**Hand-over after the customer visit: floor robot that vacuums and mops**

The customer builds appliances for a large household brand and meets its buyers every year to talk price. They need a low, round, battery-driven robot that vacuums and wipes hard floors in one pass. Volume is 200,000 a year. Works cost must not pass 60 euros without the dock, and the brand will want 3 % off each year, so nothing should depend on a single source.

What they ask for:
- It passes under furniture with 70 mm clear, and turns on the spot between chair legs 400 mm apart. Bristles may bend.
- Dry mass is 3 kg at most.
- Suction is 2,300 Pa at full power. The dust bin is 0.4 l and the water tank 110 ml.
- It runs 90 minutes at normal suction. The label reads 14.4 V, 24 W.
- It drives at 0.2 m/s or more, in orderly lanes. No map is wanted.
- It notices furniture at 5 N or less, stops at stairs, and stops driving when lifted.
- It cleans along skirting and into corners, and copes with rug edges and door strips.
- Owners empty the bin and clear hair from the sweeping parts without tools.

It must charge on the brand's present dock, which gives 19 V, 0.6 A and sends an infrared homing beam. The dock needs two flat contacts on the robot's underside, each 21 x 17 mm, 78 mm between centres, 50 mm behind the nose and 7.5 mm above the floor.

Use is indoors, in dust, hair and some water. The household appliance safety standard (IEC 60335 series) applies.

We have our own moulding, tool room, board line and assembly. The usual suppliers cover castings, sheet metal, turned, sintered and forged parts, springs, rubber, extrusions, textiles, motors and cells.

The designer's answer:

**What the targets add up to**

Ninety minutes at 24 W is 36 Wh. Four 18650 cells in series give 14.4 V x 3.2 Ah = 46.1 Wh in a block of 134 x 37 x 19 mm. That block, a 0.4 l bin and a fan must share a disc under 70 mm high. The drive must pull the wet pad. I allow 3 to 4 N of pad pressure, so about 2 N of drag, plus what the brushes and a rug edge take.

**Fitting bin, battery and fan side by side**

The obvious saving in floor area is to put the battery under the bin. With a bin 37 mm deep inside, the stack is 8 of ground clearance, 2.6 of cover, 19.3 of battery bay, 37 of bin and about 8 of walls and lid. That is 75 mm, which fails. So the battery lies in front with the main board over it, the sweeping roller lies between the wheels, the bin sits behind the roller and the fan behind the bin. The body is 330 mm across and 60 high, or 60.7 over the control strip. The water tank is a crescent round the rear.

**Getting wheel motors past the roller**

A motor in line with each axle is the simplest drive. From the wheel well's wall at x 104 it would reach inward 36 mm with its encoder, to x 68. The roller's tunnel ends at x 80, so the roller would lose about 12 mm before any gears are added. Instead the motor lies on the pivot of a swinging arm, 49.5 mm from the axle, and the arm is the gear case. Its lead then moves less than 4 mm as the wheel drops.

Three stages of 4:1 give 64:1. A 6,400 rpm motor turns the 50 mm tyre at 100 rpm, or 0.26 m/s. At 12 V, with the pack nearly flat, it is still about 0.22 m/s. The motor's 2.5 mN m becomes 0.12 N m after gear losses, or 4.8 N at each tyre.

A tension spring pulls with 20 N on a 16.4 mm lever and presses the tyre down with 20 x 16.4 / 48.7 = 7 N. At the end of the 19 mm drop the spring has relaxed to 13 N and the tyre gets about 5 N. At a friction of 0.5 the pair can pull 7 N and 5 N, which covers the pad. Weight beyond the springs goes through a post over each axle into the deck.

The motor current is limited to 0.53 A, which is 0.5 N m at the wheel. That puts 32 N on the last pair of gears, about 40 MPa in the nylon pinion's teeth (32 / (4.4 x 0.6 x 0.3)). A full stall at 1 A would nearly double that. Damp nylon yields at about 45 MPa, so repeated jams are to be tested and may call for a lower current limit.

**Lifting dirt and keeping it**

The roller carries two V-shaped blades and two rows of bristles that reach 0.8 mm into the floor. A 9,600 rpm motor drives it at 8:1, so at 1,200 rpm. Its gear case takes the left end, and the roller sits 6 mm right of centre. A guard with two sprung latches lets the owner take the roller out by hand.

Air goes through a 72 x 12 mm throat into the bin, through the filter, under the fan and out at the rear. The blower's 46.4 mm impeller has a tip speed of 59.5 m/s at 24,500 rpm. Air density times that squared is 4,250 Pa, so 2,300 Pa asks for 54 % of it, which is reasonable for a small blower. A silicone flap shuts the bin's inlet when the fan stops.

Two side brushes reach 214 mm from the robot's middle. They use identical gearmotors, and the left socket is poled the other way.

**Wetting the pad without a pump**

A pump or a powered valve would need a drive, a lead and a wet connector. The cost aim decides for four felt wicks, squeezed into holes of 21 mm² together and 3 mm long, which should empty the tank in about 100 minutes. The price is that water keeps seeping after the run, so the tank must come off. Forgotten, it leaves a puddle to slip on, so a valve in the chassis must shut its vent when the robot stops or loses power. The vent now lies outside the bumper and must move inward to meet it. This costs a drive and a lead after all, but no wet connector. How the valve is driven, and how it seals on a tank that slides off, has still to be worked out, and a test must show that the wicks then hold.

**Feeling furniture**

A front half-bumper needs a second wall behind it and two visible joints. One floating ring does both jobs and carries the exhaust grille. It slides back 3 mm on the deck's rim, against two springs of 0.16 N/mm. They hold it forward with 1.6 N and reach 2.6 N at full stroke. Two microswitches report the contact. Five infrared pairs and two dock receivers look through a dark band at the front, three cliff sensors look down, and a switch at each arm reports a dropped wheel.

**Processes for 200,000 a year**

- **Housings** are injection moulded, mostly with walls of 1.6 to 2 mm and 0.6 to 1° of draft. Chassis, deck and bottom cover enclose the cells, so they are flame-retardant PC-ABS V0. Ducts, arms and bumper are plain ABS.
- **Gears** are acetal and nylon, moulded. In the arms, the gates of the first two wheels lie in wells below the running faces.
- **Axles and caster stem** are cold headed. Turning the axle from 7 mm hexagon bar would make about two thirds of the bar into chips.
- **Motor pinions** are hobbed brass, one type for both wheel motors and the roller motor.
- **Charging plates** are stamped brass, nickel plated. They sit on chassis bosses that stand through the bottom cover, so their place doesn't depend on the cover's fit.
- **Gaskets, foams, wicks and pad** are die-cut. Tyres and buffer strip are compression moulded rubber.

Those three motors share the common 370 size. Cells, switches, axle bushes and the roller's ball bearing are also standard sizes that several makers offer.

**Leads, assembly and service**

Sockets stand along the main board's edges. The long looms run between the bin's well and the wheel housings. Fences on the roller housing keep them off the lid's hinges.

1. Wheel arms, roller drive and caster are built aside, and the gears greased.
2. Sensors, switches, bumper springs and charging plates go into the chassis, then caster, roller unit, duct, fan and side gearmotors.
3. The arms are laid in, the wheel housings screwed on and the springs hooked.
4. Boards and looms follow, then the bin.
5. Deck, bumper, lid and front panel are joined aside, plugged in, lowered and screwed from below. The bumper's lower strip follows.
6. Roller, guard, battery, bottom cover, brushes and tank close it.

The owner lifts out the bin under the lid and slides off the tank. A battery change means removing the tank, both side brushes and eight screws.

**Check against the brief**

- **70 mm clear:** met, 60.7 mm.
- **Turning between legs 400 mm apart:** met. About the wheel axis the pad's corners sweep 362 mm.
- **3 kg dry:** met by estimate, 2.65 kg.
- **2,300 Pa:** to be tested on the blower with its ducts.
- **0.4 l bin:** met with the filter counted in. The room is about 191.5 x 58.5 x 36.9 mm, or 413 ml. The gasket holds the cover 1.4 mm above the rim, which adds some 14 ml, and cover, flap and guides take some 25 ml. About 0.37 l is free for dust. Does the buyer count the filter in too?
- **110 ml tank:** to be tested by filling. The room is about 22.6 x 15.5 x 328 mm, or 115 ml, of which draft, fillets and weld rib take 2 or 3 ml. A roof 0.5 mm lower would cost 22.6 x 0.5 x 328 mm, or 3.7 ml, and might leave the tank 1 or 2 ml short.
- **90 minutes at 14.4 V, 24 W:** to be tested. A new pack has 28 % in hand on paper, and with a fifth lost it still holds 37 Wh. Cheaper 2.6 Ah cells of the same size would hold 37.4 Wh when new but 30 Wh when aged, enough for 75 minutes. Full suction at 2.8 A lasts about 69 minutes. It draws 40 W, so the buyer must say whether the label's 24 W may stand for normal suction alone.
- **0.2 m/s:** met at 14.4 V, with 0.26. The 0.22 or so on a low pack is to be tested under load.
- **Orderly lanes:** to be tested; a gyroscope and wheel encoders steer it.
- **Contact at 5 N:** the springs take 2.6 N. Friction and switches come on top, so oblique blows are to be tested. A touch from behind, on the tank, isn't sensed. So the controller lets the robot back only over floor just crossed, or out of its dock, where the manual asks for free floor. It also stops a turn when the gyroscope lags behind the wheel encoders, at a force to be tested.
- **Stairs and lifting:** sensors are in place; to be tested.
- **Skirting and corners:** to be tested. The brushes pass the body by about 50 mm but leave some 20 mm of a square corner. Will the buyer accept that rest?
- **Rug edges and door strips:** to be tested. The guard clears the floor by only 3.4 mm and the mop plate by 3 mm.
- **Dust, hair and some water:** to be tested. Lapped seams close the gear cases, but the axles have no seals and may need them.
- **Cleaning without tools:** met for bin, roller and pad. The caster roller pulls out of its snap seat, with a force still to be tested. The side brushes need a screwdriver to come off, so hair round their hubs misses it. They must snap on and pull off by hand. How sprung fingers find room beside the 3 mm of hexagon that turns the hub has still to be worked out, and their grip tested.
- **Dock:** contacts met in size (21 x 17 mm), spacing (78 mm) and height (7.5 mm). They lie 50 mm behind the bumper's shell but 51.6 mm behind its buffer strip. If the dock stops the robot at the strip, they must move 1.6 mm forward. Supply and homing are to be tested: charging takes 0.55 x 16.8 / 19 = 0.49 A before losses, which leaves little of the dock's 0.6 A for the electronics. The 5 V rail at its full 0.6 A would take 0.16 A more, which is too much, so the charging current must come down or sensors and speaker stay off meanwhile.
- **Safety standard:** missed as long as a forgotten tank leaves a puddle to slip on. The rest is to be tested.
- **No single source:** missed. The main board is laid out for particular chips, the charger among them, and the blower, the side gearmotors and the cliff and wall sensors each fit one pattern. The board needs a second layout for other makers' chips, and each of these units a second maker for the same pattern.
- **60 euros and 3 % a year:** not costed; a priced parts list must come before release. The wicks, the single ring, headed axles, shared pinion and standard motors serve it. The vent valve and the dearer cells count against it.

The model that follows doesn't have the vent valve, the snap-on side brushes or the second sources for board, blower, side gearmotors and sensors yet, and all of them hold up its release.

design.py (build123d, millimetres) builds the pieces and their assembly, and ends with product, the parts list, where each made piece names the folder of its shop programs. Its other words: bodies: what moves as one, the first standing still; joins: how the copies of a body hold; joints: a tree, each at 0 in the pose drawn; stops: copies that meet at the end of a range; couples: gears, screws, belts and cables; followers: pushed along until they touch; rolls: how it runs on the floor; springs: their two ends; cables: drawn only; order: each copy with the way it comes from, and how far; show: about six seconds of the product at work; along: threaded on before the wire is fixed; bends: pressed aside as the other moves; limbs: a latch, tab or flap that bends as part of its piece; yearly: how many are made in a year; spec: the ratings, loads, sizes and flows of such a product; drives: what moves each axis. Part 1 of 4:

FILE: design.py
"""Robot vacuum and mop, 330 mm round and 60 mm high. +y is forward, +x its right side, the floor is z = 0."""
import math
from functools import cache

from build123d import *


# ---------------------------------------------------------------- body
BODY_R, TOP = 165, 60
WALL, THIN, DRAFT = 2, 1.6, 0.6
SIDES = (1, -1)  # right, left
COVER_Z, COVER_IN, COVER_R, COVER_FLAT_R = 8, 10.6, 149.5, 137
BASE_Z, FLOOR, CHASSIS_R = 13, 15.4, 151.5  # underside, top and radius of the chassis floor
DECK_Z, DECK_TOP, DECK_PLATE, DECK_R, DECK_SPRUE = 53.4, 55.4, 56.3, 151.8, (0, -12)  # underside, top of its rim and of its plate
PANEL_Z, PANEL_R, SEAM_Y, SEAM_GAP = 58, 155, 18, 0.6
KEYS_X, KEYS_L, KEYS_W, KEY_PITCH = -96.5, 75, 9, 56
KEY_PEGS, KEY_PEG_D, PUSH_NUT_Z, PUSH_NUT_T = 28, 2.4, 54.4, 0.3  # studs for 3/32 in push nuts
HINGES, HINGE_Y, HINGE_Z, HINGE_W = (-28.5, 31.5, 57, 82.5), 28, 56.2, 12  # clear of the keys and the looms
HINGE_PIN, HINGE_STUB, HINGE_PEGS, LID_OPEN = 3.4, 2.6, (6, 10.5), 100
MAGNET_AT, MAGNET_Z, MAGNET_D, MAGNET_H = (0, -135), 54.4, 6, 1.5  # lid catch
PANEL_SCREWS = [(x, 24) for x in (-42, -15, 18, 44.25, 69.75, 96)] + [(-92, 36), (100, 90), (-100, 90), (0, 124)]  # one on each side of every hinge
PANEL_BOSS, PANEL_BOSS_Z = 4.4, 52.6
PANEL_EDGE, PANEL_EDGE_X = 1.4, (-50, 104)  # the panel thickens toward the edge that stops the hinges

# ---------------------------------------------------------------- screws: (pilot, clearance, boss)
PILOT, CLEAR, BOSS = 2.3, 3.2, 6  # tapping screws 2.9
PILOT_S, CLEAR_S, BOSS_S = 1.75, 2.4, 4.6  # tapping screws 2.2
COVER_SCREWS = [(0, 54.5), (0, -19.5), (103, 71), (-103, 71), (130, -42), (-130, -42), (78, -112), (-78, -112)]
COVER_SEAT, COVER_BOSS_TOP, STUD_AT = 11.4, 21.3, (0, -64)
TOWERS, TOWER_TOP = [(s * x, y) for x, y in ((57.5, 122), (119, 72), (90, -104)) for s in SIDES], 45

# ---------------------------------------------------------------- bumper
BUMP, RING_Z, RING_WALL, RING_LEAN, LIP_R = 3, 14, 2.8, 0.5, 148.5
RING_CUT, RING_CUT_DRAFT, RING_CUT_Z = 60, 3, 24.2  # degrees to each side of straight behind; raised over the tank, 0.8 clear of its plug
STRIP_Z, STRIP_TOP, STRIP_R, STRIP_END_Y = 11, 12.8, 153, -78
STRIP_SCREW_R, STRIP_SCREW_ANGLES = 158, (-13.5, 24.5, 54.5, 80, 100, 125.5, 150.5, 189.5)
GUIDE_PIN, GUIDE_Y = 3, 155.5
SIDE_LUG, SIDE_PLAY, LIP_PLAY = (-5.5, 1.5), 1.2, 1  # angles of the ring's side stops, its play on them and on the deck
LIFT_LUG = (1.3, 4.3)  # degrees ahead of the four side screws: the ring lifts the robot by these lugs
BAND_X, BAND_Z, BAND_H, BAND_T = 151, 39.5, 24, 1.5
BAND_WINDOWS = [(-7.4, 7.4), (10.2, 21), (-21, -10.2), (33, 48), (-48, -33), (99, 127), (-127, -99)]
BUFFER_X, BUFFER_Z, BUFFER_H, BUFFER_OUT, BUFFER_IN = 151, 15.5, 6, 1.6, 0.8
EYE_Y, EYE_Z, EYE_D = 22, 36.5, 21
GRILLE_COLUMNS, GRILLE_PITCH, GRILLE_Z, GRILLE_RISE = 56, 4, 26, 3.5
GRILLE_HOLES = (1.2, 1.4, 2, 2.2, 2.2, 2.2, 1.8, 1.2)  # from the lowest row up; the three outer columns are all fine
BUMP_SPRING_X, BUMP_SPRING_Y, BUMP_SPRING_Z, BUMP_SPRING_L, BUMP_SPRING_D = 70, 119.5, 19.5, 18, 5
BUMP_RIB, BUMP_PEG_L, BUMP_CAGE = 2.2, 3, BUMP_SPRING_L + 0.6  # the chassis holds each spring at this length until the strip's rib takes it up
BUMP_SWITCH, BUMP_FINGER, SWITCH_Z = (48, 137.2), (53, 146.4), 16

# ---------------------------------------------------------------- gears: (module, teeth, shift)
PINION, PINION_W, PINION_PLAY, PINION_Z, ROLLER_PINION_Z = (0.5, 12, 0.3), 3, 0.04, 1.8, 9
FIRST = (0.5, 48, -0.3)
LAST_PINION, LAST = (0.6, 13, 0.3), (0.6, 52, -0.3)
ROLLER_FIRST, ROLLER_PINION, ROLLER_LAST = (0.5, 60, -0.3), (0.6, 20, 0), (0.6, 32, 0)
BACKLASH = 0.1
FIRST_Z, SECOND_Z = (2, 4.4), (4.7, 7.1)  # faces of the two wheels in an arm
GATE_AT, GATE_WELL, GATE_SINK = (6, 0), 3, 0.5  # a well in each keeps the stub of its gate below the running face
CASE_H, CASE_W, GEAR_PIN, PIN_L = 12.4, 14, 2, 12  # gear cases: tray, tray with cover, pins
PIN_LOW, PIN_MID, PIN_HIGH, PIN_CAP = -0.3, 0.9, 1.6, 0.7  # floors of the pins' blind holes; a high pin has a cap on the cover
MOTOR_D, MOTOR_L, MOTOR_SHAFT, MOTOR_FLAT, MOTOR_PILOT, MOTOR_HOLES = 24.4, 30.8, 2, 0.8, 6.4, 17  # face of a 370 motor with a D-shaft


def centres(a, b):
    return a[0] * (a[1] + b[1]) / 2


def polar(r, angle, about=(0, 0)):
    return about[0] + r * math.cos(math.radians(angle)), about[1] + r * math.sin(math.radians(angle))


# ---------------------------------------------------------------- drive wheels
WHEEL_D, WHEEL_W, AXLE_Y, RIM_D, LUGS = 50, 17, -6, 42.6, 20
TYRE_STRETCH, BEAD_W, BEAD_H = 1, 3, 0.8  # a bead round the hub keeps the tyre from walking off
ARM_X, ARM_SLOPE, ARM_DROP, WHEEL_GAP = 125.6, 10, 24, 0.6  # inner face of the arm; its slope and swing in degrees
STAGE = centres(PINION, FIRST)
ARM_L = 2 * STAGE + centres(LAST_PINION, LAST)
PIVOT_Y, PIVOT_Z = polar(ARM_L, ARM_SLOPE, (AXLE_Y, WHEEL_D / 2))
ARM_R, ARM_END_R, SLEEVE_D, SLEEVE_L = 13, 18.4, 28.4, 21.6
SADDLE_BORES, TRUNNION_D, TRUNNION_L = (28.15, 28.6), 6, 2.4  # inner and outer saddle, each 0.2 over the drafted sleeve; third bearing, outboard of the spring
EAR_R, EAR_D, EAR_T, EAR_BOSS = 16.4, 5.4, 3.8, 5.8  # carries the spring's pin and ends the wheel's drop
FINGER = polar(15, ARM_SLOPE - 90)  # works the wheel-drop switch
ARM_SCREWS = [polar(15, 160), (35, -18.6), polar(20.2, 58, (ARM_L, 0))]
AXLE_D, AXLE_HEX, BUSH_D, BUSH_L, BUSH_Z = 4, 7, 8, 4, (-9, 3.4)  # sintered bushes 4 x 8 x 4
AXLE_TIP = 3.6  # knurled up to 3.8, it passes the bushes
WELL_X, WELL_Y, SADDLE_X, SADDLE_Y = 104.5, (-36.5, 59.4), 124.3, 26.3
HOOD_SCREWS, HOOD_TOP = [(109.7, 66), (114.5, -43)], 53
SPRING_X, SPRING_PEG_Y, SPRING_PEG, SPRING_D, HOOK_SEAT = 132.5, -31.5, 2.8, 5.6, 0.6
DROP_SWITCH = (131, 57.6)

# ---------------------------------------------------------------- caster, side brushes, sensors, charging
CASTER_Y, CASTER_D, CASTER_TRAIL, CASTER_WHEEL_D, CASTER_WHEEL_W = 117, 35, 5.5, 17, 17
CASTER_ROOF, CASTER_TOP, STEM_D = 26.5, 33.5, 4
CASTER_PIN_L, CASTER_THROAT = 24, 1.8  # the pin snaps in from below
BRUSH_AT, BRUSH_R, BRUSH_ARM, BRUSH_HUB, BRUSH_TURN, DISH_R = (99.5, 89), 81, 39, 24.5, -18, 41.5
TUFT_Z, TUFT_W, TUFT_SLOPE, BRUSH_HEX = 4, 17, 10, 5
SIDE_MOTOR_TURN, SIDE_MOTOR_EARS, SIDE_EAR_Z = 160, [(-16, 0), (6, 19.5), (6, -19.5)], 21
CLIFFS, CLIFF_L, CLIFF_W = [(0, 142, 0), (146.6, 44, -75), (-146.6, 44, 75)], 21.5, 6.5
WALL_SENSOR_X, WALL_SENSOR_Z = 147.2, 31
PLATE_X, PLATE_Y, PLATE_W, PLATE_L, PLATE_T = 39, 115, 21, 17, 0.5
PLATE_BOSS = (PLATE_W + 6, PLATE_L + 6)  # of the chassis; it stands through the bottom cover
PLATE_LEAD = (PLATE_X - PLATE_W / 2 + PLATE_T / 2, PLATE_Y)  # the tab that takes the wire
PLATE_TAB, PLATE_TAB_H, PLATE_BARB, PLATE_BARB_Z, PLATE_EYE, PLATE_EYE_Z = 6, 10.6, 0.25, 1.6, 1.5, 7.2
BLADE_W, BLADE_Z, RECEPTACLE_L = 4.8, 3.6, 12  # each tab ends in a blade 4.8 x 0.5 to DIN 46244

# ---------------------------------------------------------------- roller
ROLLER_X, ROLLER_Y, ROLLER_R, ROLLER_L, CORE_D, VEE = 6, 18, 17.5, 133, 18, 5.5
CORE_X, DRIVE_HEX, BARS, BAR_W, BRISTLE_R = (-62.5, 76.5), 10, 24, 2.4, 18.3  # the floor bends the bristles by 0.8
CORE_BORE, BLADE_FOOT, BLADE_BAND, STAPLE_D, STAPLE_DEPTH, STAPLE_PITCH = 9.8, 3.2, 2.4, 2, 3, 4
TUNNEL_R, TUNNEL_X, TUNNEL_Z, CAP_R, CAP_X = 19, (-66, 77.6), 7.6, 9.1, 77.8
TRAIN_ANGLE, TRAIN_MID = 40, centres(ROLLER_PINION, ROLLER_LAST)
TRAIN_L = TRAIN_MID + centres(PINION, ROLLER_FIRST)
TRAIN_SCREWS = [(9.9, -21.1), (22.9, 18.6), (28.8, -15.9)]  # the first two go on into the housing
HOUSING_SCREWS, EAR_Z = [(-22, 45), (60, 45), (-39, -8), (51, -8)], 22
THROAT_W, THROAT_Z, THROAT_Y = 72, (23.5, 35.5), -23.4
GUARD_Z, GUARD_X, GUARD_Y, GUARD_TAIL, MOUTH = 3.4, 90.5, (-18, 45), (-66, 77, -22.5), (140, -1, 35)
LATCH_Y, LATCH_IN, LATCH_L, LATCH_W, LATCH_TRAVEL = -14, 35, 23, 8, 3  # LATCH_IN: from the roller's middle
LATCH_SPRING_L, LATCH_SPRING_D, LATCH_SPRING_Z, LATCH_TOP, LATCH_HOOK = 16, 4, 7.1, 9.5, 2.2
GUARD_TABS, GUARD_TAB_W, GUARD_TAB_L = (-57, -16, 28, 68), 12, 4  # they reach 3.6 over the bottom cover
GUARD_BEVEL, GUARD_FLAT = 3, (-81.5, 85, -19.5)  # its ends and its rear edge rise from these lines

# ---------------------------------------------------------------- air path
BIN_X, BIN_Y, BIN_TOP, BIN_WALL, BIN_CORNER = 98, (-88, -25), 54.2, 1.9, 6
BIN_COVER_Z, BIN_RIB_Z, SEAL_W = 55.6, 49.6, 4  # its gasket is squeezed from 2 to 1.4
BIN_WELL, BIN_WELL_AT, BIN_WELL_Z, HANDLE = (46, 26), (0, -56), 46.1, (13, 22)
BIN_CATCH_X, BIN_CATCH_Z, BIN_CATCH_W, BIN_GATE = 58, 44.4, 8, STUD_AT
FLAP_T, FLAP_Z, FLAP_ROOT, FLAP_NIBS, NIB_D, FLAP_OPEN = 1, 42, 3, (-34, -12, 12, 34), 3, 60
FILTER_W, FILTER_H, FILTER_Y, FILTER_T, FILTER_SEAT = 84, 32, -83.5, 9, -85.4
OUTLET_W, OUTLET_Z, DUCT_Y, DUCT_TOP = 70, (21.3, 45.3), -89.8, 28.6
DUCT_SCREWS, FAN_Y, FAN_Z, FAN_EARS, FAN_EAR_Z, FAN_INLET = [(s * x, y) for x, y in ((29.5, -133), (43, -99)) for s in SIDES], -123, 30, 36, 40, 24
GASKET_T, GASKET_W, GASKET_RIM, DUCT_FOOT = 3, 3.6, 1.3, FLOOR + 1
PORT_RAMP, PLENUM_Y = (1.1, -1.4, 1.5), -94.2  # a port of the bin narrows from and to, over this depth; back of the room behind the filter
NOZZLE, DIFFUSER, DIFFUSER_AT, DIFFUSER_L = (16, 14), (25, 22), (4.2, -2.5), 12  # the fan's nozzle outside; the mouth that it widens to

# ---------------------------------------------------------------- electrics
BATTERY, BATTERY_Y, BATTERY_FOAM = (134, 37, 19), 77.5, (110, 6)
BAY_TOP, BAY_NOTCH = BASE_Z + BATTERY[2] + 0.3, (62, 81, 61, 75)
BATTERY_SOCKET = (BATTERY[0] / 2 + 5, 68, BAY_TOP - BATTERY[2] / 2)
BOARD_T, MAIN_Z, MAIN_X, MAIN_Y = 1.6, 39, 69, (59, 116)
SOCKET_Z = MAIN_Z + BOARD_T + 2.2
MAIN_HOLES = [(s * x, y) for x, y in ((56, 66), (56, 109)) for s in SIDES]
FRONT_Z, FRONT_R, FRONT_SPAN = 37.4, (135, 149), 50
FRONT_HOLES = [polar(142, 90 + a) for a in (-34, -8.5, 8.5, 34)]
EYE_ANGLES, FRONT_SOCKET = [90 + a for a in (-44, -14.4, 0, 14.4, 44)], (0, FRONT_R[0], 270)
EYE_PAIR, EYE_TUNNEL, HOMING_X = 4.6, 4.6, 11.7  # emitter and receiver off their middle; the dock receivers off the nose
HOLDER_R, HOLDER_H, HOLDER_WALL = (141.3, 158.4), 7.8, 1.3
LOOM_GUIDE, LOOM_FENCES = (70, -9), (-20.5, 23.5)
SOCKETS = {  # of the main board: x and y of the mouth, and the way it faces
    **{name: (x, MAIN_Y[0], 270) for name, x in {"keys": -23.5, "roller": -14.5, "speaker": -6.5, "bin": 0, "fan": 9, "main switch": 23.5, "battery": 37}.items()},
    **{name: (x, MAIN_Y[1], 90) for name, x in {"left bump": -48.5, "dock minus": -20.5, "front cliff": -12.5, "front board": 0, "dock plus": 20.5, "right bump": 48.5}.items()},
    **{f"{side} {name}": (s * MAIN_X, y, 90 - 90 * s) for s, side in zip(SIDES, ("right", "left")) for name, y in {"wheel": 69, "brush": 80.5, "drop": 87, "cliff": 100.5}.items()},
    "wall": (MAIN_X, 93.5, 0),
}
KEY_BOARD, KEY_PLUG_X = (72, 17, 0.8), 6
SPEAKER_AT, SPEAKER_D, POWER_AT, POWER_Z = (-58, -108), 28, (60, -108), 52
BIN_SENSOR_AT = (72, -91.1, 34)
BIN_MAGNET_AT = (BIN_SENSOR_AT[0] - 5, BIN_SENSOR_AT[2])  # its pole faces one blade of the reed

# ---------------------------------------------------------------- tank and pad
TANK_R, TANK_IN_R, TANK_CORNER, TANK_TOP, TANK_WALL = 183, 157, 25, 22, 1.7
TANK_ANGLE = 49.4  # of the corners' centres, from straight behind
MOP_Z, MOP_TOP, MOP_FLOOR, MOP_FRONT, MOP_X = 3, 4.8, 5.4, -58, 109.5
PAD_T, PAD_OVER, PAD_X = 4, 2, 102  # the robot's weight squeezes the pad to MOP_Z
PLUG_Y, PLUG_L, PLUG_W, FILL_D = -170.5, 38, 13, 9
TANK_HOOKS, HOOK_W, HOOK_LIP = [(s * x, y) for x, y in ((100, -66), (50, -124)) for s in SIDES], 10, 3
DETENTS, DETENT_W, DETENT_H, TONGUE_L = [(s * 60, -79) for s in SIDES], 6, 0.8, 16
WICKS, WICK_D = [polar(170, a) for a in (-122, -103, -77, -58)], 3
PATCHES, PATCH, PATCH_T = [(s * x, y) for x, y in ((25, -70), (92, -98), (22, -138)) for s in SIDES], (32, 14), 2  # half sunk in the tank


# ================================================================ sketches and features
def outline(*corners):
    """A face through corners (x, y) or (x, y, radius)."""
    face = Face(Wire.make_polygon([c[:2] for c in corners]))
    for x, y, r in (c for c in corners if len(c) == 3 and c[2]):
        face = face.fillet_2d(r, [face.vertices().sort_by_distance((x, y, 0))[0]])
    return face if face.normal_at().Z > 0 else -face


def rect(x0, x1, y0, y1, r=0):
    return outline((x0, y0, r), (x1, y0, r), (x1, y1, r), (x0, y1, r))


def centred(w, h, at=(0, 0), r=0):
    return rect(at[0] - w / 2, at[0] + w / 2, at[1] - h / 2, at[1] + h / 2, r)


def disc(d, at=(0, 0)):
    return Face(Wire.make_circle(d / 2, Plane((at[0], at[1], 0))))


def discs(d, places):
    return [disc(d, at) for at in places]


def hexagon(flats):
    return outline(*[polar(flats / math.sqrt(3), 60 * k) for k in range(6)])


def belt(*circles):
    """The face inside a belt round circles (x, y, radius), counter-clockwise."""
    pairs = list(zip(circles, circles[1:] + circles[:1]))
    out = [math.degrees(math.atan2(b[1] - a[1], b[0] - a[0]) - math.acos((a[2] - b[2]) / math.dist(a[:2], b[:2]))) for a, b in pairs]
    edges = []
    for (a, b), start, end in zip(pairs, out, out[1:] + out[:1]):
        edges.append(Edge.make_line(polar(a[2], start, a), polar(b[2], start, b)))
        edges.append(Edge.make_three_point_arc(*[polar(b[2], start + (end - start) % 360 * k / 2, b) for k in range(3)]))
    return Face(Wire(edges))


def oblong(length, width, at=(0, 0), angle=0):
    return belt(*[(*polar(s * (length - width) / 2, angle, at), width / 2) for s in SIDES])


def sector(inner, outer, start, end):
    arcs = [Edge.make_three_point_arc(*[polar(r, a) for a in (p, (start + end) / 2, q)]) for r, p, q in ((outer, start, end), (inner, end, start))]
    return Face(Wire([arcs[0], Edge.make_line(arcs[0] @ 1, arcs[1] @ 0), arcs[1], Edge.make_line(arcs[1] @ 1, arcs[0] @ 0)]))


def flipped(sketch):
    return [-f if f.normal_at().Z < 0 else f for f in (f.mirror(Plane.YZ) for f in faces_of(sketch))]


def both(sketch):
    """A sketch on the right side, and its mirror image on the left."""
    return faces_of(sketch) + flipped(sketch)


def mirrored(places):
    return [(s * x, y) for x, y in places for s in SIDES]


def faces_of(sketch):
    return [f for part in sketch for f in faces_of(part)] if isinstance(sketch, (list, tuple)) else list(sketch.faces())


def teeth(module, count, shift, gap_first=False):
    """Involute spur gear of 20 degrees, with a tooth (or a gap) on +x."""
    pressure, pitch = math.radians(20), module * count / 2
    base, tip, root = pitch * math.cos(pressure), pitch + module * (1 + shift), pitch - module * (1.25 - shift)
    involute = lambda a: math.tan(a) - a
    width = (math.pi / 2 + 2 * shift * math.tan(pressure) - BACKLASH / 2 / module) / count + involute(pressure)
    half = lambda r: math.degrees(width - involute(math.acos(min(base / r, 1))))
    radii, edges = (root, (max(root, base) + tip) / 2, tip), []
    for k in range(count):
        mid = (k + gap_first / 2) * 360 / count
        up, down = [polar(r, mid - half(r)) for r in radii], [polar(r, mid + half(r)) for r in radii[::-1]]
        edges += [Edge.make_three_point_arc(*up), Edge.make_line(up[2], down[0]), Edge.make_three_point_arc(*down),
                  Edge.make_line(down[2], polar(root, mid + 360 / count - half(root)))]
    return Face(Wire(edges))


ACROSS = Plane.YZ  # sketches in (y, z), drawn along x
ALONG = Plane.XZ  # sketches in (x, z), drawn along -y


def prism(sketch, start, end, draft=0, on=Plane.XY):
    """Solids of a sketch from start to end. With draft they are true at start and narrower at end."""
    way, solids = Vector(0, 0, end - start), []
    for face in faces_of(sketch):
        solid = Solid.extrude(Pos(0, 0, start) * face, way)
        if draft:
            walls = [f for f in solid.faces() if abs(f.normal_at().Z) < 0.5]
            solid = solid.draft(walls, Plane((0, 0, start), z_dir=way), draft)
        solids.append(on.location * solid)
    return solids


def pad(sketch, start, end, draft=DRAFT, on=Plane.XY):
    add(prism(sketch, start, end, draft, on))


def pocket(sketch, start, end, draft=DRAFT, on=Plane.XY):
    add(prism(sketch, start, end, draft, on), mode=Mode.SUBTRACT)


def trim(sketch, start, end, draft=0, on=Plane.XY):
    add(prism(sketch, start, end, draft, on), mode=Mode.INTERSECT)


def holes(d, places, start, end, on=Plane.XY):
    pocket(discs(d, places), start, end, 0, on)


def turned(*corners):
    """A solid of revolution about z through corners (r, z) or (r, z, radius)."""
    return Solid.revolve(Plane.XZ.location * outline(*corners), 360, Axis.Z)


def common(a, b):
    return list((a[0] & b[0]).solids())


def lead_in(d, z, way, size=0.4):
    """The chamfer at the mouth of a bore that opens at z toward way."""
    return turned((0, z), (d / 2 + size, z), (d / 2 - 0.1, z - way * (size + 0.1)), (0, z - way * (size + 0.1)))


# ================================================================ places
def arm_plane(side):
    """x from the pivot to the axle, z outboard."""
    return Plane((side * ARM_X, PIVOT_Y, PIVOT_Z), x_dir=(0, *polar(-1, ARM_SLOPE)), z_dir=(side, 0, 0))


TRAIN = Plane((TUNNEL_X[0], ROLLER_Y, ROLLER_R), x_dir=(0, *polar(1, TRAIN_ANGLE)), z_dir=(-1, 0, 0))
TRAIN_BOSSES = [tuple(TRAIN.from_local_coords(at))[1:] for at in TRAIN_SCREWS[:2]]
KEY_STUDS = [(KEYS_X + s * KEY_PEGS / 2, SEAM_Y) for s in SIDES]
STRIP_SCREWS = [polar(STRIP_SCREW_R, a) for a in STRIP_SCREW_ANGLES]
BRUSHES = mirrored([BRUSH_AT])
SIDE_MOTORS = [Pos(*at) * Rot(0, 0, 90 + s * (SIDE_MOTOR_TURN - 90)) for s, at in zip(SIDES, BRUSHES)]
SIDE_SCREWS = [tuple((place * Pos(*ear)).position)[:2] for place in SIDE_MOTORS for ear in SIDE_MOTOR_EARS]
FAN_SCREWS = mirrored([(FAN_EARS, FAN_Y + 5)])
WALL_SENSOR_SCREW = (WALL_SENSOR_X, EYE_Y - 12)
SPRING_Z = PIVOT_Z + EAR_R
STOP_W = 7
DROP_STOP = (PIVOT_Y - EAR_R * math.sin(math.radians(ARM_DROP)) - EAR_D / 2 - STOP_W, SPRING_Z - 2.4)
SPRING_ENDS = (SPRING_PEG_Y + SPRING_PEG / 2, PIVOT_Y - GEAR_PIN / 2)
EAR = polar(EAR_R, 90 + ARM_SLOPE)
SPRING_L = round(SPRING_ENDS[1] - SPRING_ENDS[0], 2)
SWITCH_PEGS = [(x + d, y) for x, y in mirrored([BUMP_SWITCH, DROP_SWITCH]) for d in (-3.25, 3.25)]
CLIFF_TOP, SWITCH_T, CLIP_W = FLOOR + 8, 5.8, 4
CLIFF_CLIPS = [Pos(*polar(CLIFF_W / 2 + 1, out, (x, y))) * Rot(0, 0, out - 90) for (x, y, _), out in zip(CLIFFS, (90, 15, 165))]
SWITCH_CLIPS = [Pos(s * (x + 6.4), y + way * 1.75) * Rot(0, 0, -90 * s) for (x, y), way in ((BUMP_SWITCH, 1), (DROP_SWITCH, -1)) for s in SIDES]
CLIPS = [(place, CLIFF_TOP) for place in CLIFF_CLIPS] + [(place, SWITCH_Z + SWITCH_T) for place in SWITCH_CLIPS]  # +y leads away from what is held


def clip_window(more=0):
    return rect(-CLIP_W / 2 - 0.3 - more, CLIP_W / 2 + 0.3 + more, -1.1 - more, 0.1)


def bin_catches(width, near, far):
    """At each of the bin's four catches, from near to far outside its wall."""
    return [rect(s * BIN_CATCH_X - width / 2, s * BIN_CATCH_X + width / 2, *sorted((y + way * near, y + way * far))) for y, way in zip(BIN_Y, (-1, 1)) for s in SIDES]


def saddles():
    """The bores in which the right arm's sleeve turns."""
    return [prism(disc(d, (PIVOT_Y, PIVOT_Z)), x - 1, x + WALL + 1, 0, ACROSS)[0] for d, x in zip(SADDLE_BORES, (WELL_X, SADDLE_X - WALL))]


def plate_bosses(more):
    return both(centred(PLATE_BOSS[0] + 2 * more, PLATE_BOSS[1] + 2 * more, (PLATE_X, PLATE_Y), max(2 + more, 0.5)))


def d_shaft(play=0):
    return disc(MOTOR_SHAFT + play) & rect(-2, MOTOR_FLAT + play / 2, -2, 2)


def cliff_outlines(more):
    return [oblong(CLIFF_L + 2 * more, CLIFF_W + 2 * more, (x, y), a) for x, y, a in CLIFFS]


def latch_sketch(sketch):
    """A sketch measured outward from the roller's middle, at both latches."""
    return [Pos(ROLLER_X, 0) * f for f in both(sketch)]


def bay_outline(more):
    return centred(BATTERY[0] + 2 + 2 * more, BATTERY[1] + 1 + 2 * more, (0, BATTERY_Y), 2 + more)


def bin_outline(more):
    return rect(-BIN_X - more, BIN_X + more, BIN_Y[0] - more, BIN_Y[1] + more, BIN_CORNER + more)


def guard_outline(more):
    (rear, front), (left, right, tail), x = GUARD_Y, GUARD_TAIL, GUARD_X + more
    plate = outline((-x, front + more), (-x, rear - more), (left - more, rear - more), (left - more, tail - more),
                    (right + more, tail - more), (right + more, rear - more), (x, rear - more), (x, front + more))
    return plate - oblong(30 - 2 * more, 13 - 2 * more, (0, COVER_SCREWS[1][1] - 8.5), 90)


# ================================================================ chassis and covers
def make_chassis():
    caster = (0, CASTER_Y)
    with BuildPart() as chassis:
        pad(disc(2 * CHASSIS_R) + oblong(16, 5.6, (0, GUIDE_Y - 6), 90), BASE_Z, FLOOR, 0)
        pad(disc(GUIDE_PIN, (0, GUIDE_Y)), BASE_Z, STRIP_Z, 0)
        pad(centred(12, 10, (0, BODY_R - RING_WALL - BUMP - 5.15)), RING_Z + 0.1, FLOOR + 1.2, 0)  # takes the bumper's blow
        lugs = [sorted(a + math.copysign(b, 90 - a) for b in LIFT_LUG) for a in STRIP_SCREW_ANGLES[:2] + STRIP_SCREW_ANGLES[-2:]]
        pad([sector(CHASSIS_R - 2, STRIP_SCREW_R, *lug) for lug in lugs], BASE_Z, FLOOR, 0)
        pad(both(sector(CHASSIS_R - 2, BODY_R - RING_WALL - SIDE_PLAY, *SIDE_LUG)), RING_Z + 0.1, FLOOR + 1.2, 0)
        pad(disc(BOSS, STUD_AT), BASE_Z, COVER_Z)  # locates the bottom cover
        pad(plate_bosses(0), BASE_Z, COVER_Z)
        # outer wall (low behind the grille), ribs, battery bay, caster dome, bin well, deck towers
        pad(sector(CHASSIS_R - 2.2, CHASSIS_R - 0.2, 225, 315), FLOOR, 23)
        pad(both(sector(CHASSIS_R - 2.5, CHASSIS_R - 0.1, 312, 345)), FLOOR, DECK_Z)
        ribs = [rect(BIN_X + 1.5, 150, y - 0.9, y + 0.9) for y in (-52, -76)] + [rect(41, 42.8, -150, -120), rect(86, 87.8, -130, -107), rect(88, 89.8, -101, BIN_Y[0] - 1.5)]
        pad(both([r & disc(2 * CHASSIS_R - 2.6) for r in ribs]), FLOOR, 26)
        pad([centred(1.8, 22, (x, 48)) & rect(-90, 90, 40, BATTERY_Y - BATTERY[1] / 2 - 1.5) for x in (-12, 12, 30, 48)], FLOOR, 26)
        pad(bay_outline(WALL), FLOOR, BAY_TOP + WALL)
        pad(disc(CASTER_D + 6.4, caster), FLOOR, CASTER_ROOF + WALL)
        pad(disc(9, caster), CASTER_ROOF, CASTER_TOP)
        gaps = [centred(THROAT_W + 13, 10, (ROLLER_X, BIN_Y[1])), centred(OUTLET_W + 13, 10, (0, BIN_Y[0]))]
        pad(bin_outline(2.6) - bin_outline(0.4) - gaps, FLOOR, DECK_Z)
        pocket(bin_catches(BIN_CATCH_W + 8, 0, 3), DECK_Z, BIN_CATCH_Z - 3)
        pad(discs(11.4, TOWERS), FLOOR, TOWER_TOP)
        # wheel wells: walls with the pivot saddles, outer wall, spring post
        well = rect(WELL_X, SADDLE_X, *WELL_Y) - rect(WELL_X + WALL, SADDLE_X - WALL, WELL_Y[0] + WALL, WELL_Y[1] - WALL) - rect(115, 130, WELL_Y[0] + WALL, SADDLE_Y)
        pad(both(well), FLOOR, PIVOT_Z)
        flank = ARM_X + CASE_W + 0.3
        rear = SPRING_PEG_Y - 1
        pad(both(outline((SPRING_X - 3, rear), (flank + 4, rear), (flank + 4, 29), (flank + 2, 33), (flank + 2, PIVOT_Y + 5.5), (flank, PIVOT_Y + 5.5), (flank, 32), (flank + 2, 28),
                         (flank + 2, rear + WALL), (SPRING_X - 3, rear + WALL))), FLOOR, PIVOT_Z + 5)
        for front, below in ((3.5, SPRING_D / 2 + 0.2), (0, HOOK_SEAT)):  # the rib rises behind the peg, up to the spring's hook
            pad(both(rect(SPRING_X - 1, SPRING_X + 1, -52, SPRING_PEG_Y + front)), FLOOR, SPRING_Z - below)
        pad(discs(SPRING_PEG + 0.7, mirrored([(SPRING_X, SPRING_PEG_Y)])), FLOOR, DECK_TOP)  # the deck holds its tip
        r = TRUNNION_D / 2 + 0.1
        fork = disc(2 * r) + outline((-r, 0), (r, 0), (r, 2.8), (r + 0.7, 5.1), (-r - 0.7, 5.1), (-r, 2.8))
        bores = saddles() + prism(Pos(PIVOT_Y, PIVOT_Z) * fork, flank - 1, flank + 3, 0, ACROSS)
        add(bores + [bore.mirror(Plane.YZ) for bore in bores], mode=Mode.SUBTRACT)
        # screw bosses: diameter, pilot, places, top, depth of the pilot
        bosses = [(BOSS, PILOT, HOUSING_SCREWS, EAR_Z, 8), (BOSS, PILOT, mirrored(HOOD_SCREWS), PIVOT_Z, 14), (BOSS, PILOT, FAN_SCREWS, FAN_EAR_Z, 20),
                  (BOSS, PILOT, DUCT_SCREWS, EAR_Z, 8), (BOSS_S, PILOT_S, MAIN_HOLES, MAIN_Z, 5.5), (BOSS_S, PILOT_S, SIDE_SCREWS, SIDE_EAR_Z, 6),
                  (BOSS_S, PILOT_S, FRONT_HOLES, FRONT_Z, 12), (BOSS_S, PILOT_S, [WALL_SENSOR_SCREW], WALL_SENSOR_Z, 12)]
        add([s for d, _, places, top, _ in bosses for s in prism(discs(d, places), top, FLOOR, -0.5)])
        add([s for _, d, places, top, deep in bosses for s in prism(discs(d, places), top, top - deep, 0.5)], mode=Mode.SUBTRACT)
        pad(discs(BOSS, COVER_SCREWS), FLOOR, COVER_BOSS_TOP)
        pocket(rect(-4, 4, THROAT_Y, COVER_SCREWS[1][1] + 4), COVER_BOSS_TOP, 18.5, 0)  # under the throat's flange
        holes(PILOT, COVER_SCREWS, BASE_Z, COVER_BOSS_TOP)
        pocket(discs(3.4, mirrored(HOOD_SCREWS) + FAN_SCREWS), BASE_Z, 18.2, 1)
        pad(both([rect(x - 0.8, x + 0.8, *sorted((y - math.copysign(2, y), wall - math.copysign(1, y)))) for (x, y), wall in zip(HOOD_SCREWS, WELL_Y[::-1])]), FLOOR, PIVOT_Z - 0.5)
        pad([rect(flank + 3, WALL_SENSOR_X - 1.2, WALL_SENSOR_SCREW[1] - 1.9, WALL_SENSOR_SCREW[1] + 1.9), rect(flank + 3, WALL_SENSOR_X + 2, EYE_Y + 2, EYE_Y + 4)], FLOOR, WALL_SENSOR_Z)
        # seats of cliff sensors, switches and bumper springs
        pad(cliff_outlines(THIN)[1:], BASE_Z, STRIP_Z, 0)
        pad(cliff_outlines(THIN), BASE_Z, FLOOR + 1, 0)
        pocket(cliff_outlines(0), STRIP_Z, FLOOR + 1, 0)
        pad(discs(3.6, SWITCH_PEGS), FLOOR, SWITCH_Z, 0)
        pad(discs(1.9, SWITCH_PEGS), SWITCH_Z, SWITCH_Z + 5.6, 0)
        pad([place * rect(-4, 4, 0.1, 1.7) for place in CLIFF_CLIPS], BASE_Z, FLOOR + 1, 0)
        for place, top in CLIPS:
            pocket(place * clip_window(), STRIP_Z, FLOOR + 1, 0)
            pad(place * rect(-CLIP_W / 2, CLIP_W / 2, 0.1, 1.2), FLOOR, top + 0.1, 0.5)
            barb = outline((-0.4, top + 0.1), (1.1, top + 0.1), (1.1, top + 1.8), (0.5, top + 1.8), (-0.4, top + 0.5))
            add(place * prism(barb, 0.1 - CLIP_W / 2, CLIP_W / 2 - 0.1, 0, ACROSS)[0])
        x, y = BUMP_SPRING_X, BUMP_SPRING_Y
        lips = y + BUMP_CAGE
        cage = outline((x - 4.5, y - WALL), (x + 4.5, y - WALL), (x + 4.5, lips - 0.2), (x + 3.2, lips + 1.4), (x - 4.5, lips + 1.4))
        slot = rect(x - BUMP_RIB / 2 - 0.3, x + BUMP_RIB / 2 + 0.3, y + BUMP_SPRING_L - BUMP - 0.5, lips + 2)
        pad(both(cage), BASE_Z, FLOOR, 0)
        pad(both(cage - rect(x - 2.8, x + 2.8, y, lips) - slot), FLOOR, BUMP_SPRING_Z + 3, 0.5)
        pocket(both([slot, rect(x - 2.4, x + 2.4, y, y + BUMP_PEG_L + 1)]), BASE_Z, FLOOR, 0)
        pad(both(disc(3.6, (x, BUMP_SPRING_Z))), 1 - y, -y - BUMP_PEG_L, 0, ALONG)
        # ledges and end stop of the bin's sensor, guides of the looms, hollows and slots of the charging plates, seat of the speaker
        x, y, z = BIN_SENSOR_AT
        pad([rect(x + a - 0.8, x + a + 0.8, y - 3.2, y + 1.2) for a in (-4, 5)], FLOOR, z - 3)
        pad(rect(x - 9.7, x - 8, y - 3.2, y + 1.2), FLOOR, z + 3)
        pad(both([centred(5, 2.2, (LOOM_GUIDE[0], LOOM_GUIDE[1] + s * 3.2)) for s in SIDES]), FLOOR, DECK_Z - 0.5)
        pocket(plate_bosses(-1.8), FLOOR, COVER_Z + 2.4)
        pocket(both([centred(1.4, PLATE_TAB + 0.1, (PLATE_X + s * (PLATE_W / 2 - 0.5), PLATE_Y)) for s in SIDES]), COVER_Z, COVER_Z + 2.5, 0)
        pad(disc(SPEAKER_D + 3.4, SPEAKER_AT) - disc(SPEAKER_D + 0.2, SPEAKER_AT), FLOOR, FLOOR + 2.5, 0)
        pocket(disc(SPEAKER_D - 4, SPEAKER_AT), FLOOR, FLOOR - 0.7, 0)
        pocket(disc(5, BIN_GATE), FLOOR, FLOOR - 0.4, 0)  # takes the stub of the bin's sprue
        holes(3, [SPEAKER_AT] + [polar(r, 360 * k / n, SPEAKER_AT) for r, n in ((4.8, 6), (9.4, 12)) for k in range(n)], BASE_Z, FLOOR)
        # hollows from below
        pocket(bay_outline(0), BASE_Z, BAY_TOP)
        pocket(rect(*BAY_NOTCH), BAY_TOP + WALL, BASE_Z, 0)  # the battery's plug comes out with it
        pocket(disc(CASTER_D + 2.2, caster), BASE_Z, CASTER_ROOF)
        holes(STEM_D + 0.2, [caster], CASTER_ROOF, CASTER_TOP)
        pocket(discs(7.6, TOWERS), BASE_Z, TOWER_TOP - WALL)
        holes(CLEAR, TOWERS, TOWER_TOP - WALL - 1, TOWER_TOP)
        # openings in the floor
        inner = WELL_X + WALL + 0.3
        wheel = outline((inner, WELL_Y[0] + WALL + 0.3), (128, WELL_Y[0] + WALL + 0.3), (128, -27.5), (flank + 1.9, -27.5), (flank + 1.9, 27.9), (flank - 0.1, 31.9), (flank - 0.1, 45), (SADDLE_X + 0.3, 45), (SADDLE_X + 0.3, SADDLE_Y - 0.1), (inner, SADDLE_Y - 0.1))
        roller = outline((-81, -3.4), (80.2, -3.4), (80.2, 6.2), (89, 6.2), (89, 29.8), (80.2, 29.8), (80.2, 39.4), (-63, 39.4), (-63, 51.5), (-81, 51.5))
        bolts = latch_sketch(rect(LATCH_IN + LATCH_L - 6.2, LATCH_IN + LATCH_L + 0.2, LATCH_Y - 3.5, LATCH_Y + 3.9))
        pocket([both(wheel), roller, bolts, discs(16, BRUSHES)], BASE_Z, FLOOR, 0)
    return chassis.part


def make_bottom_cover():
    inside = COVER_Z + WALL
    channel = outline((23, 102, 3), (55, 102, 3), (55.5, 122), (62, 141), (17, 150), (22, 126))
    hook = outline((124, -36), (152, -36), (152, -100), (109, -100), (109, -68), (113, -41), (121.5, -41), (121.5, -54.5), (124, -54.5), (128, -51), (124, -50))
    with BuildPart() as cover:
        add(turned((0, COVER_Z), (COVER_FLAT_R, COVER_Z), (146.5, inside), (COVER_R, 11.6), (COVER_R, BASE_Z), (147, BASE_Z), (145.5, 11.8), (COVER_FLAT_R - 0.3, COVER_IN), (0, COVER_IN)))
        # the wall follows each recess on the inside
        room = prism(disc(2 * 146.2), inside - 0.5, BASE_Z)
        add([s for at in BRUSHES for s in common([Pos(*at) * turned((0, inside - 1), (DISH_R + 8, inside - 1), (17, BASE_Z), (0, BASE_Z))], room)])
        pad(both(rect(107, 150, -102, -34.5) & disc(2 * 146.3)), inside - 0.3, inside + WALL, 0)
        pad(both(rect(20.5, 62, 100, 150) & disc(2 * 142)), inside - 0.3, inside + 0.9, 0)
        pad(centred(34, 14, (0, 141.5)) & disc(2 * 146.4), inside - 0.3, 12.2, 0)
        pad(discs(10.6, COVER_SCREWS[:1] + COVER_SCREWS[2:]) + [disc(9.4, COVER_SCREWS[1])], inside - 0.3, BASE_Z, 0)
        # dishes round the side brushes, dock channels, tank recesses, nose sensor
        add([Pos(*at) * turned((0, COVER_Z - 1), (DISH_R + 8, COVER_Z - 1), (17, 11), (0, 11)) for at in BRUSHES], mode=Mode.SUBTRACT)
        pad(discs(33, BRUSHES), 9.6, BASE_Z, 0)
        pocket(both(channel), COVER_Z - 1, COVER_Z + 0.9, 0)
        pocket(both(hook), COVER_Z - 1, inside + 0.1, 0)
        pocket(rect(-14.5, 14.5, 136.8, 155, 5), COVER_Z - 1, 10.4, 0)
        pocket([sector(146.8, 151, a, a + 7) for a in (-5.5, 66, 107, 178.5)], COVER_Z, 11.8, 0)
        pocket(discs(7.6, COVER_SCREWS[:1] + COVER_SCREWS[2:]) + [disc(6.4, COVER_SCREWS[1])], COVER_Z - 0.1, COVER_SEAT, 2)
        # openings
        wheel = outline((106.5, -34, 2), (129, -34), (129, -26.5), (140.2, -26.5), (140.2, -7), (141.8, -7), (141.8, 32), (138, 41), (123, 41), (123, 28), (106.5, 28))
        notches = discs(11.5, [polar(151.5, a) for a in STRIP_SCREW_ANGLES]) + [disc(9, (0, 153))]
        catches = [rect(x - HOOK_W / 2 - 0.3, x + HOOK_W / 2 + 0.3, y - HOOK_LIP - 1.5, y + 1.2) for x, y in TANK_HOOKS] + [centred(DETENT_W + 0.6, 3.1, at) for at in DETENTS]
        pocket([both(wheel), guard_outline(0.4), disc(CASTER_D + 2.2, (0, CASTER_Y)), discs(28.5, BRUSHES), notches, plate_bosses(0.25), catches, discs(CLEAR, COVER_SCREWS), disc(BOSS + 0.4, STUD_AT),
                cliff_outlines(0.4)[0], cliff_outlines(THIN + 0.3)[1:]], COVER_Z - 1, BASE_Z + 1, 0)
    return cover.part


def panel_wedge():
    y = SEAM_Y + SEAM_GAP / 2
    return outline((y, PANEL_Z - PANEL_EDGE), (HINGE_Y - 1.9, PANEL_Z), (y, PANEL_Z))

def make_deck():
    ring = disc(2 * 144.8) - disc(2 * 143)
    keys = centred(KEY_BOARD[0] + 0.6, KEY_BOARD[1] + 0.6, (KEYS_X, SEAM_Y))
    ribs = [centred(300, 1.4, (0, y)) for y in (-2, 37, 80, 115)] + [rect(x - 0.7, x + 0.7, 37, 150) for x in (-80, 0, 80)]
    with BuildPart() as deck:
        pad(disc(2 * DECK_R), DECK_Z, DECK_TOP, 0)
        pad(disc(2 * 143.5), DECK_TOP, DECK_PLATE, 0)
        pad([sector(DECK_R - 2, DECK_R - 0.2, a, b) for a, b in ((-12, 192), (264, 309))], DECK_Z, DECK_Z - 4.5)  # stiffens the rim that the bumper rides on
        pad([ring, bin_outline(2.6), bin_catches(BIN_CATCH_W + 11, 0, 3.6), [r & disc(2 * 144) for r in ribs], both(rect(144, LIP_R - LIP_PLAY, -2, 2)), rect(-50, 142.5, SEAM_Y + 1.5, SEAM_Y + 2.9)], DECK_TOP, PANEL_Z, 0)
        pad([rect(x - HINGE_W / 2 - 4, x + HINGE_W / 2 + 4, SEAM_Y + SEAM_GAP, HINGE_Y + 3.4) for x in HINGES], DECK_TOP, PANEL_Z, 0)
        pad([Pos(KEYS_X + s * (KEY_BOARD[0] / 2 + 0.9), SEAM_Y) * centred(1.4, 10) for s in SIDES], DECK_TOP, DECK_TOP + 1.2, 0)
        pocket(keys, DECK_TOP, PANEL_Z, 0)
        pocket(oblong(KEYS_L + 3, KEYS_W + 3, (KEYS_X, SEAM_Y)), DECK_PLATE + 0.5, PANEL_Z, 0)  # room for the keys to bend
        # sockets of the front panel's bosses
        pad(discs(PANEL_BOSS + 3.4, PANEL_SCREWS), DECK_TOP, PANEL_Z, 0)
        pad(discs(PANEL_BOSS + 3.4, PANEL_SCREWS), DECK_Z, PANEL_BOSS_Z - THIN, 0)
        pocket(discs(PANEL_BOSS + 0.4, PANEL_SCREWS), PANEL_Z, PANEL_BOSS_Z)
        holes(CLEAR_S, PANEL_SCREWS, PANEL_BOSS_Z - THIN, PANEL_BOSS_Z)
        pocket(panel_wedge(), PANEL_EDGE_X[0] - 0.3, PANEL_EDGE_X[1] + 0.3, 0, ACROSS)
        # hinge slots and cradles
        reach = HINGE_W / 2 + HINGE_STUB + 0.5
        for x in HINGES:
            pocket(rect(x - HINGE_W / 2 - 0.3, x + HINGE_W / 2 + 0.3, 1, HINGE_Y + 6.8), DECK_Z, PANEL_Z, 0)
            pocket(oblong(8, HINGE_PIN + 0.2, (HINGE_Y, HINGE_Z + 4 - (HINGE_PIN + 0.2) / 2), 90), x - reach, x + reach, 0, ACROSS)
        # bosses for the towers' screws, well for the main switch, seat of the lid's magnet
        pad(discs(BOSS, TOWERS), TOWER_TOP, DECK_Z, -0.5)
        holes(PILOT, TOWERS, TOWER_TOP, DECK_Z + 0.6)
        pad(centred(27, 21, POWER_AT, 2.5), DECK_Z, POWER_Z - THIN, 0)
        pocket(centred(23.4, 17.4, POWER_AT, 1), DECK_PLATE, POWER_Z, 1)
        pad(disc(4, DECK_SPRUE), TOWER_TOP, DECK_Z, -1)
        holes(MAGNET_D + 0.1, [MAGNET_AT], DECK_PLATE, MAGNET_Z)
        holes(SPRING_PEG + 0.2, mirrored([(SPRING_X, SPRING_PEG_Y)]), DECK_Z, DECK_PLATE)
        add([Pos(*at) * lead_in(SPRING_PEG + 0.2, DECK_Z, -1, 0.6) for at in mirrored([(SPRING_X, SPRING_PEG_Y)])], mode=Mode.SUBTRACT)
        pocket([bin_outline(0.9), bin_catches(BIN_CATCH_W + 8, 0, 2.1), centred(19.2, 12.9, POWER_AT), centred(9, 9, (KEYS_X + KEY_PLUG_X, SEAM_Y), 1)], POWER_Z - THIN, PANEL_Z, 0)  # cut-out of a 21 x 15 rocker switch
        holes(KEY_PEG_D + 0.1, KEY_STUDS, DECK_Z, DECK_TOP)
        holes(7.8, KEY_STUDS, DECK_Z, PUSH_NUT_Z)
    return deck.part


def top_sketch(way):
    """The part of the round top ahead of the seam (1) or behind it (-1)."""
    half = disc(2 * PANEL_R) & centred(400, 400, (0, SEAM_Y + way * (200 + SEAM_GAP / 2)))
    return half - oblong(KEYS_L + 1.4, KEYS_W + 1.4, (KEYS_X, SEAM_Y))


def make_front_panel():
    """Screwed on from under the deck. It keeps the bumper's lip down and the lid's hinge pins in their cradles."""
    with BuildPart() as panel:
        pad(top_sketch(1), PANEL_Z, TOP, 0)
        chamfer(panel.edges().group_by(Axis.Z)[-1], 0.3)
        pad(panel_wedge(), *PANEL_EDGE_X, 0, ACROSS)
        pad(discs(PANEL_BOSS, PANEL_SCREWS), PANEL_Z, PANEL_BOSS_Z)
        pocket(discs(PILOT_S, PANEL_SCREWS), PANEL_BOSS_Z, PANEL_Z + 0.3)
    return panel.part


def make_lid():
    with BuildPart() as lid:
        pad(top_sketch(-1), PANEL_Z, TOP, 0)
        chamfer(lid.edges().group_by(Axis.Z)[-1], 0.3)
        chamfer(lid.edges().group_by(Axis.Z)[0], 0.7)
        pad(discs(2, [(x, y) for x in HINGES for y in HINGE_PEGS]), PANEL_Z, PANEL_Z - 1.8, 0)  # pegs for the hinges
        pad(disc(MAGNET_D + 2.5, MAGNET_AT) - disc(MAGNET_D + 0.1, MAGNET_AT), PANEL_Z, PANEL_Z - MAGNET_H, 0)
    return lid.part


def make_lid_hinge():
    """A goose neck about its pin, which lies on x. At full opening its spoke meets the front panel's edge."""
    hub, tip, neck, under = 1.5, 2.1, (10.8, 14.6), PANEL_Z - HINGE_Z
    reach = neck[1] - tip + 0.2
    edge = (SEAM_Y + SEAM_GAP / 2 - HINGE_Y, under - PANEL_EDGE)
    spoke = math.degrees(math.atan2(edge[1], edge[0]) + math.asin(hub / math.hypot(*edge)) + math.asin((tip - hub) / reach)) + LID_OPEN
    side = sector(*neck, 175, spoke) + belt((0, 0, hub), (*polar(reach, spoke), tip)) + rect(3.5 - HINGE_Y, -neck[0], under - 2, under)
    with BuildPart() as hinge:
        for s in SIDES:
            pad(side, 0, s * HINGE_W / 2, DRAFT, ACROSS)
            pad(outline((4 - HINGE_Y, under - 1.8), polar(neck[1] - 0.5, 210), (-neck[1] + 1, under - 1.8)), 0, s * 1.8, 0, ACROSS)  # rib
            pad(disc(HINGE_PIN + 0.1), 0, s * (HINGE_W / 2 + HINGE_STUB), DRAFT, ACROSS)
        holes(2.1, [(0, y - HINGE_Y) for y in HINGE_PEGS], under - 2, under)
    return hinge.part


def make_control_strip():
    """Two studs with push nuts hold it and the key board; each end bends down onto a key."""
    board, pegs = DECK_TOP + KEY_BOARD[2], mirrored([(KEY_PEGS / 2, 0)])
    with BuildPart() as strip:
        pad(oblong(KEYS_L, KEYS_W), PANEL_Z + 0.4, TOP + 0.7, 0)
        fillet(strip.edges().group_by(Axis.Z)[-1], 0.8)
        pocket(oblong(KEYS_L - 2.6, KEYS_W - 2.6), PANEL_Z + 0.4, TOP - 0.7, 0)
        pad(discs(4, pegs), TOP - 0.7, board, 1)
        pad(discs(KEY_PEG_D, pegs), board, DECK_Z - 0.1, 0)
        pad(discs(4, mirrored([(KEY_PITCH / 2, 0)])), TOP - 0.7, board + 1.7, 0)  # plungers
    return strip.part


# ================================================================ bumper
def ring_radius(z):
    return BODY_R - RING_LEAN * (z - RING_Z) / (TOP - RING_Z)


def ring_cone(inset):
    """The bumper's outer face, moved in by inset."""
    return turned((0, 0), (ring_radius(0) - inset, 0), (ring_radius(TOP + 5) - inset, TOP + 5), (0, TOP + 5))


def facing(sketch, outer, inner, on=ALONG):
    """What a sketch, seen from ahead (or from the right), covers of the bumper's wall between two insets."""
    reach = (-40, -180) if on is ALONG else (140, 180)
    return common(prism(sketch, *reach, 0, on), [ring_cone(outer) - ring_cone(inner)])


def band_solid(outer, inner, more):
    """The front band has ends that are round on the wall."""
    r = BAND_H / 2 + more
    end = math.degrees(math.acos(BAND_X / BODY_R) + BAND_H / 2 / BODY_R)
    middle = prism(sector(140, 180, end, 180 - end), BAND_Z - r, BAND_Z + r)[0]
    caps = [Rot(0, 0, a) * prism(disc(2 * r, (0, BAND_Z)), 140, 180, 0, ACROSS)[0] for a in (end, 180 - end)]
    return common([middle + caps], [ring_cone(outer) - ring_cone(inner)])


def grille_pins():
    pins = []
    for i in range(GRILLE_COLUMNS):
        x = (i - (GRILLE_COLUMNS - 1) / 2) * GRILLE_PITCH
        y = math.sqrt(BODY_R ** 2 - x ** 2)
        column = [disc(d if 3 <= i < GRILLE_COLUMNS - 3 else GRILLE_HOLES[0], (x, GRILLE_Z + j * GRILLE_RISE)) for j, d in enumerate(GRILLE_HOLES)]
        pins += prism(column, y - 6, y + 2, 0, ALONG)
    return pins


def bumper_shell():
    """The bumper without its grille."""
    inside, lip = BODY_R - RING_WALL, DECK_TOP + 0.2
    finger = rect(BUMP_FINGER[0] - 0.8, BUMP_FINGER[0] + 0.8, BUMP_FINGER[1], 153.8)
    with BuildPart() as bumper:
        add(turned((inside, RING_Z), (BODY_R, RING_Z), (BODY_R - RING_LEAN, TOP, 1.2), (162.4, TOP, 1.2), (158.6, lip + WALL, 3), (LIP_R, lip + WALL), (LIP_R, lip),
                   (159.4, lip), (ring_radius(lip + 1.6) - RING_WALL, lip + 1.6)))
        pocket(sector(140, 180, 270 - RING_CUT, 270 + RING_CUT), RING_Z - 1, RING_CUT_Z, RING_CUT_DRAFT)  # its radial ends clear the tank when a blow swings the ring
        # bosses for the lower strip, switch fingers
        pad(discs(3.9, STRIP_SCREWS), STRIP_TOP, lip + 1.5, -0.5)
        pad([Rot(0, 0, a) * rect(STRIP_SCREW_R, inside + 0.3, -0.5, 0.5) for a in STRIP_SCREW_ANGLES], RING_Z + 1, lip + 1.7, -0.5)
        pocket(discs(PILOT_S, STRIP_SCREWS), STRIP_TOP, STRIP_TOP + 8)
        pad(both(finger), FLOOR + 1, lip + 1.7, -0.5)
        # recesses and windows
        add(band_solid(-1, BAND_T, 0.15), mode=Mode.SUBTRACT)
        add([s for x0, x1 in BAND_WINDOWS for s in facing(rect(x0, x1, BAND_Z - 6, BAND_Z + 9, 2), -1, RING_WALL + 0.1)], mode=Mode.SUBTRACT)
        add(facing(rect(-BUFFER_X, BUFFER_X, BUFFER_Z, BUFFER_Z + BUFFER_H), -1, BUFFER_IN), mode=Mode.SUBTRACT)
        add(facing(disc(EYE_D + 0.3, (EYE_Y, EYE_Z)), -1, BAND_T + 0.2, ACROSS), mode=Mode.SUBTRACT)
        pocket(disc(EYE_D - 5, (EYE_Y, EYE_Z)), 155, 170, 0, ACROSS)
    return bumper.part


def make_bumper():
    shell = bumper_shell()
    with BuildPart() as bumper:
        add(shell)
        add(grille_pins(), mode=Mode.SUBTRACT, clean=False)
    return bumper.part


def make_bumper_strip():
    x, y = BUMP_SPRING_X, BUMP_SPRING_Y + BUMP_SPRING_L
    top = BUMP_SPRING_Z + BUMP_SPRING_D / 2 + 0.2
    with BuildPart() as strip:
        add(turned((STRIP_R, STRIP_Z), (160.5, STRIP_Z), (BODY_R, RING_Z - 0.8), (BODY_R, RING_Z), (162, RING_Z), (161, STRIP_TOP), (STRIP_R, STRIP_TOP)))
        trim(rect(-200, 200, STRIP_END_Y, 200), 0, 20)
        pad(disc(7, (0, GUIDE_Y)), STRIP_Z, STRIP_TOP, 0)
        pad([sector(STRIP_R - 0.5, STRIP_R + 1, a - 1, a + 1) for a in (-1, 69.5, 110.5, 182)], STRIP_Z, STRIP_TOP, 0)
        pad(both(rect(x - BUMP_RIB / 2, x + BUMP_RIB / 2, y, y + 3.4)), STRIP_TOP, top + 3, 0.5)  # ribs that bear on the springs
        pocket(outline((y, top), (y + 1.8, top + 3.1), (y, top + 3.1)), -x - 2, x + 2, 0, ACROSS)  # their lead-in
        reliefs = [oblong(CLIFF_L + 9, CLIFF_W + 6.4, (x, y + BUMP / 2), a) + oblong(CLIFF_L + 9, CLIFF_W + 6.4, (x - 4, y + BUMP / 2), a) for x, y, a in CLIFFS[1:2]]
        pocket([both(reliefs), both(disc(44, BRUSH_AT)), oblong(GUIDE_PIN + BUMP + 0.4, GUIDE_PIN + 0.3, (0, GUIDE_Y + BUMP / 2 + 0.2), 90), discs(CLEAR_S, STRIP_SCREWS)], STRIP_Z, RING_Z, 0)
        holes(4.6, STRIP_SCREWS, STRIP_Z, STRIP_Z + 0.6)
    return strip.part


def make_front_band():
    with BuildPart() as band:
        add(band_solid(0, BAND_T, 0))
    return band.part


def make_side_window():
    with BuildPart() as window:
        add(facing(disc(EYE_D, (EYE_Y, EYE_Z)), 0.2, BAND_T + 0.2, ACROSS))
    return window.part


def make_buffer_strip():
    with BuildPart() as buffer:
        add(facing(rect(0.1 - BUFFER_X, BUFFER_X - 0.1, BUFFER_Z + 0.05, BUFFER_Z + BUFFER_H - 0.05), -BUFFER_OUT, BUFFER_IN))
        fillet(buffer.edges().filter_by(GeomType.CIRCLE).filter_by(lambda e: e.radius > BODY_R + 1), 1)
    return buffer.part


def make_charging_plate():
    """Its face lies on z = 0, and two barbed tabs with blades stand up at +y and -y."""
    half, t = PLATE_W / 2, PLATE_T
    tab = outline((-PLATE_TAB / 2, -1), (PLATE_TAB / 2, -1), *plate_barb(1), *plate_barb(-1)[::-1]) - disc(PLATE_EYE, (0, PLATE_EYE_Z))
    with BuildPart() as plate:
        pad(outline((-half, PLATE_TAB_H), (-half, 0, 2 * t), (half, 0, 2 * t), (half, PLATE_TAB_H), (half - t, PLATE_TAB_H), (half - t, t, t), (t - half, t, t), (t - half, PLATE_TAB_H)), -PLATE_L / 2, PLATE_L / 2, 0, ACROSS)
        trim(tab, -half, half, 0, ALONG)
        pad(centred(PLATE_L, PLATE_W - 4 * t, r=1), 0, t, 0)
    return plate.part


def plate_barb(side):
    x = PLATE_TAB / 2
    return [(side * x, PLATE_BARB_Z), (side * (x + PLATE_BARB), PLATE_BARB_Z), (side * x, PLATE_BARB_Z + 1.2), (side * x, BLADE_Z),
            (side * BLADE_W / 2, BLADE_Z), (side * BLADE_W / 2, PLATE_TAB_H - 0.8), (side * (BLADE_W / 2 - 0.5), PLATE_TAB_H)]
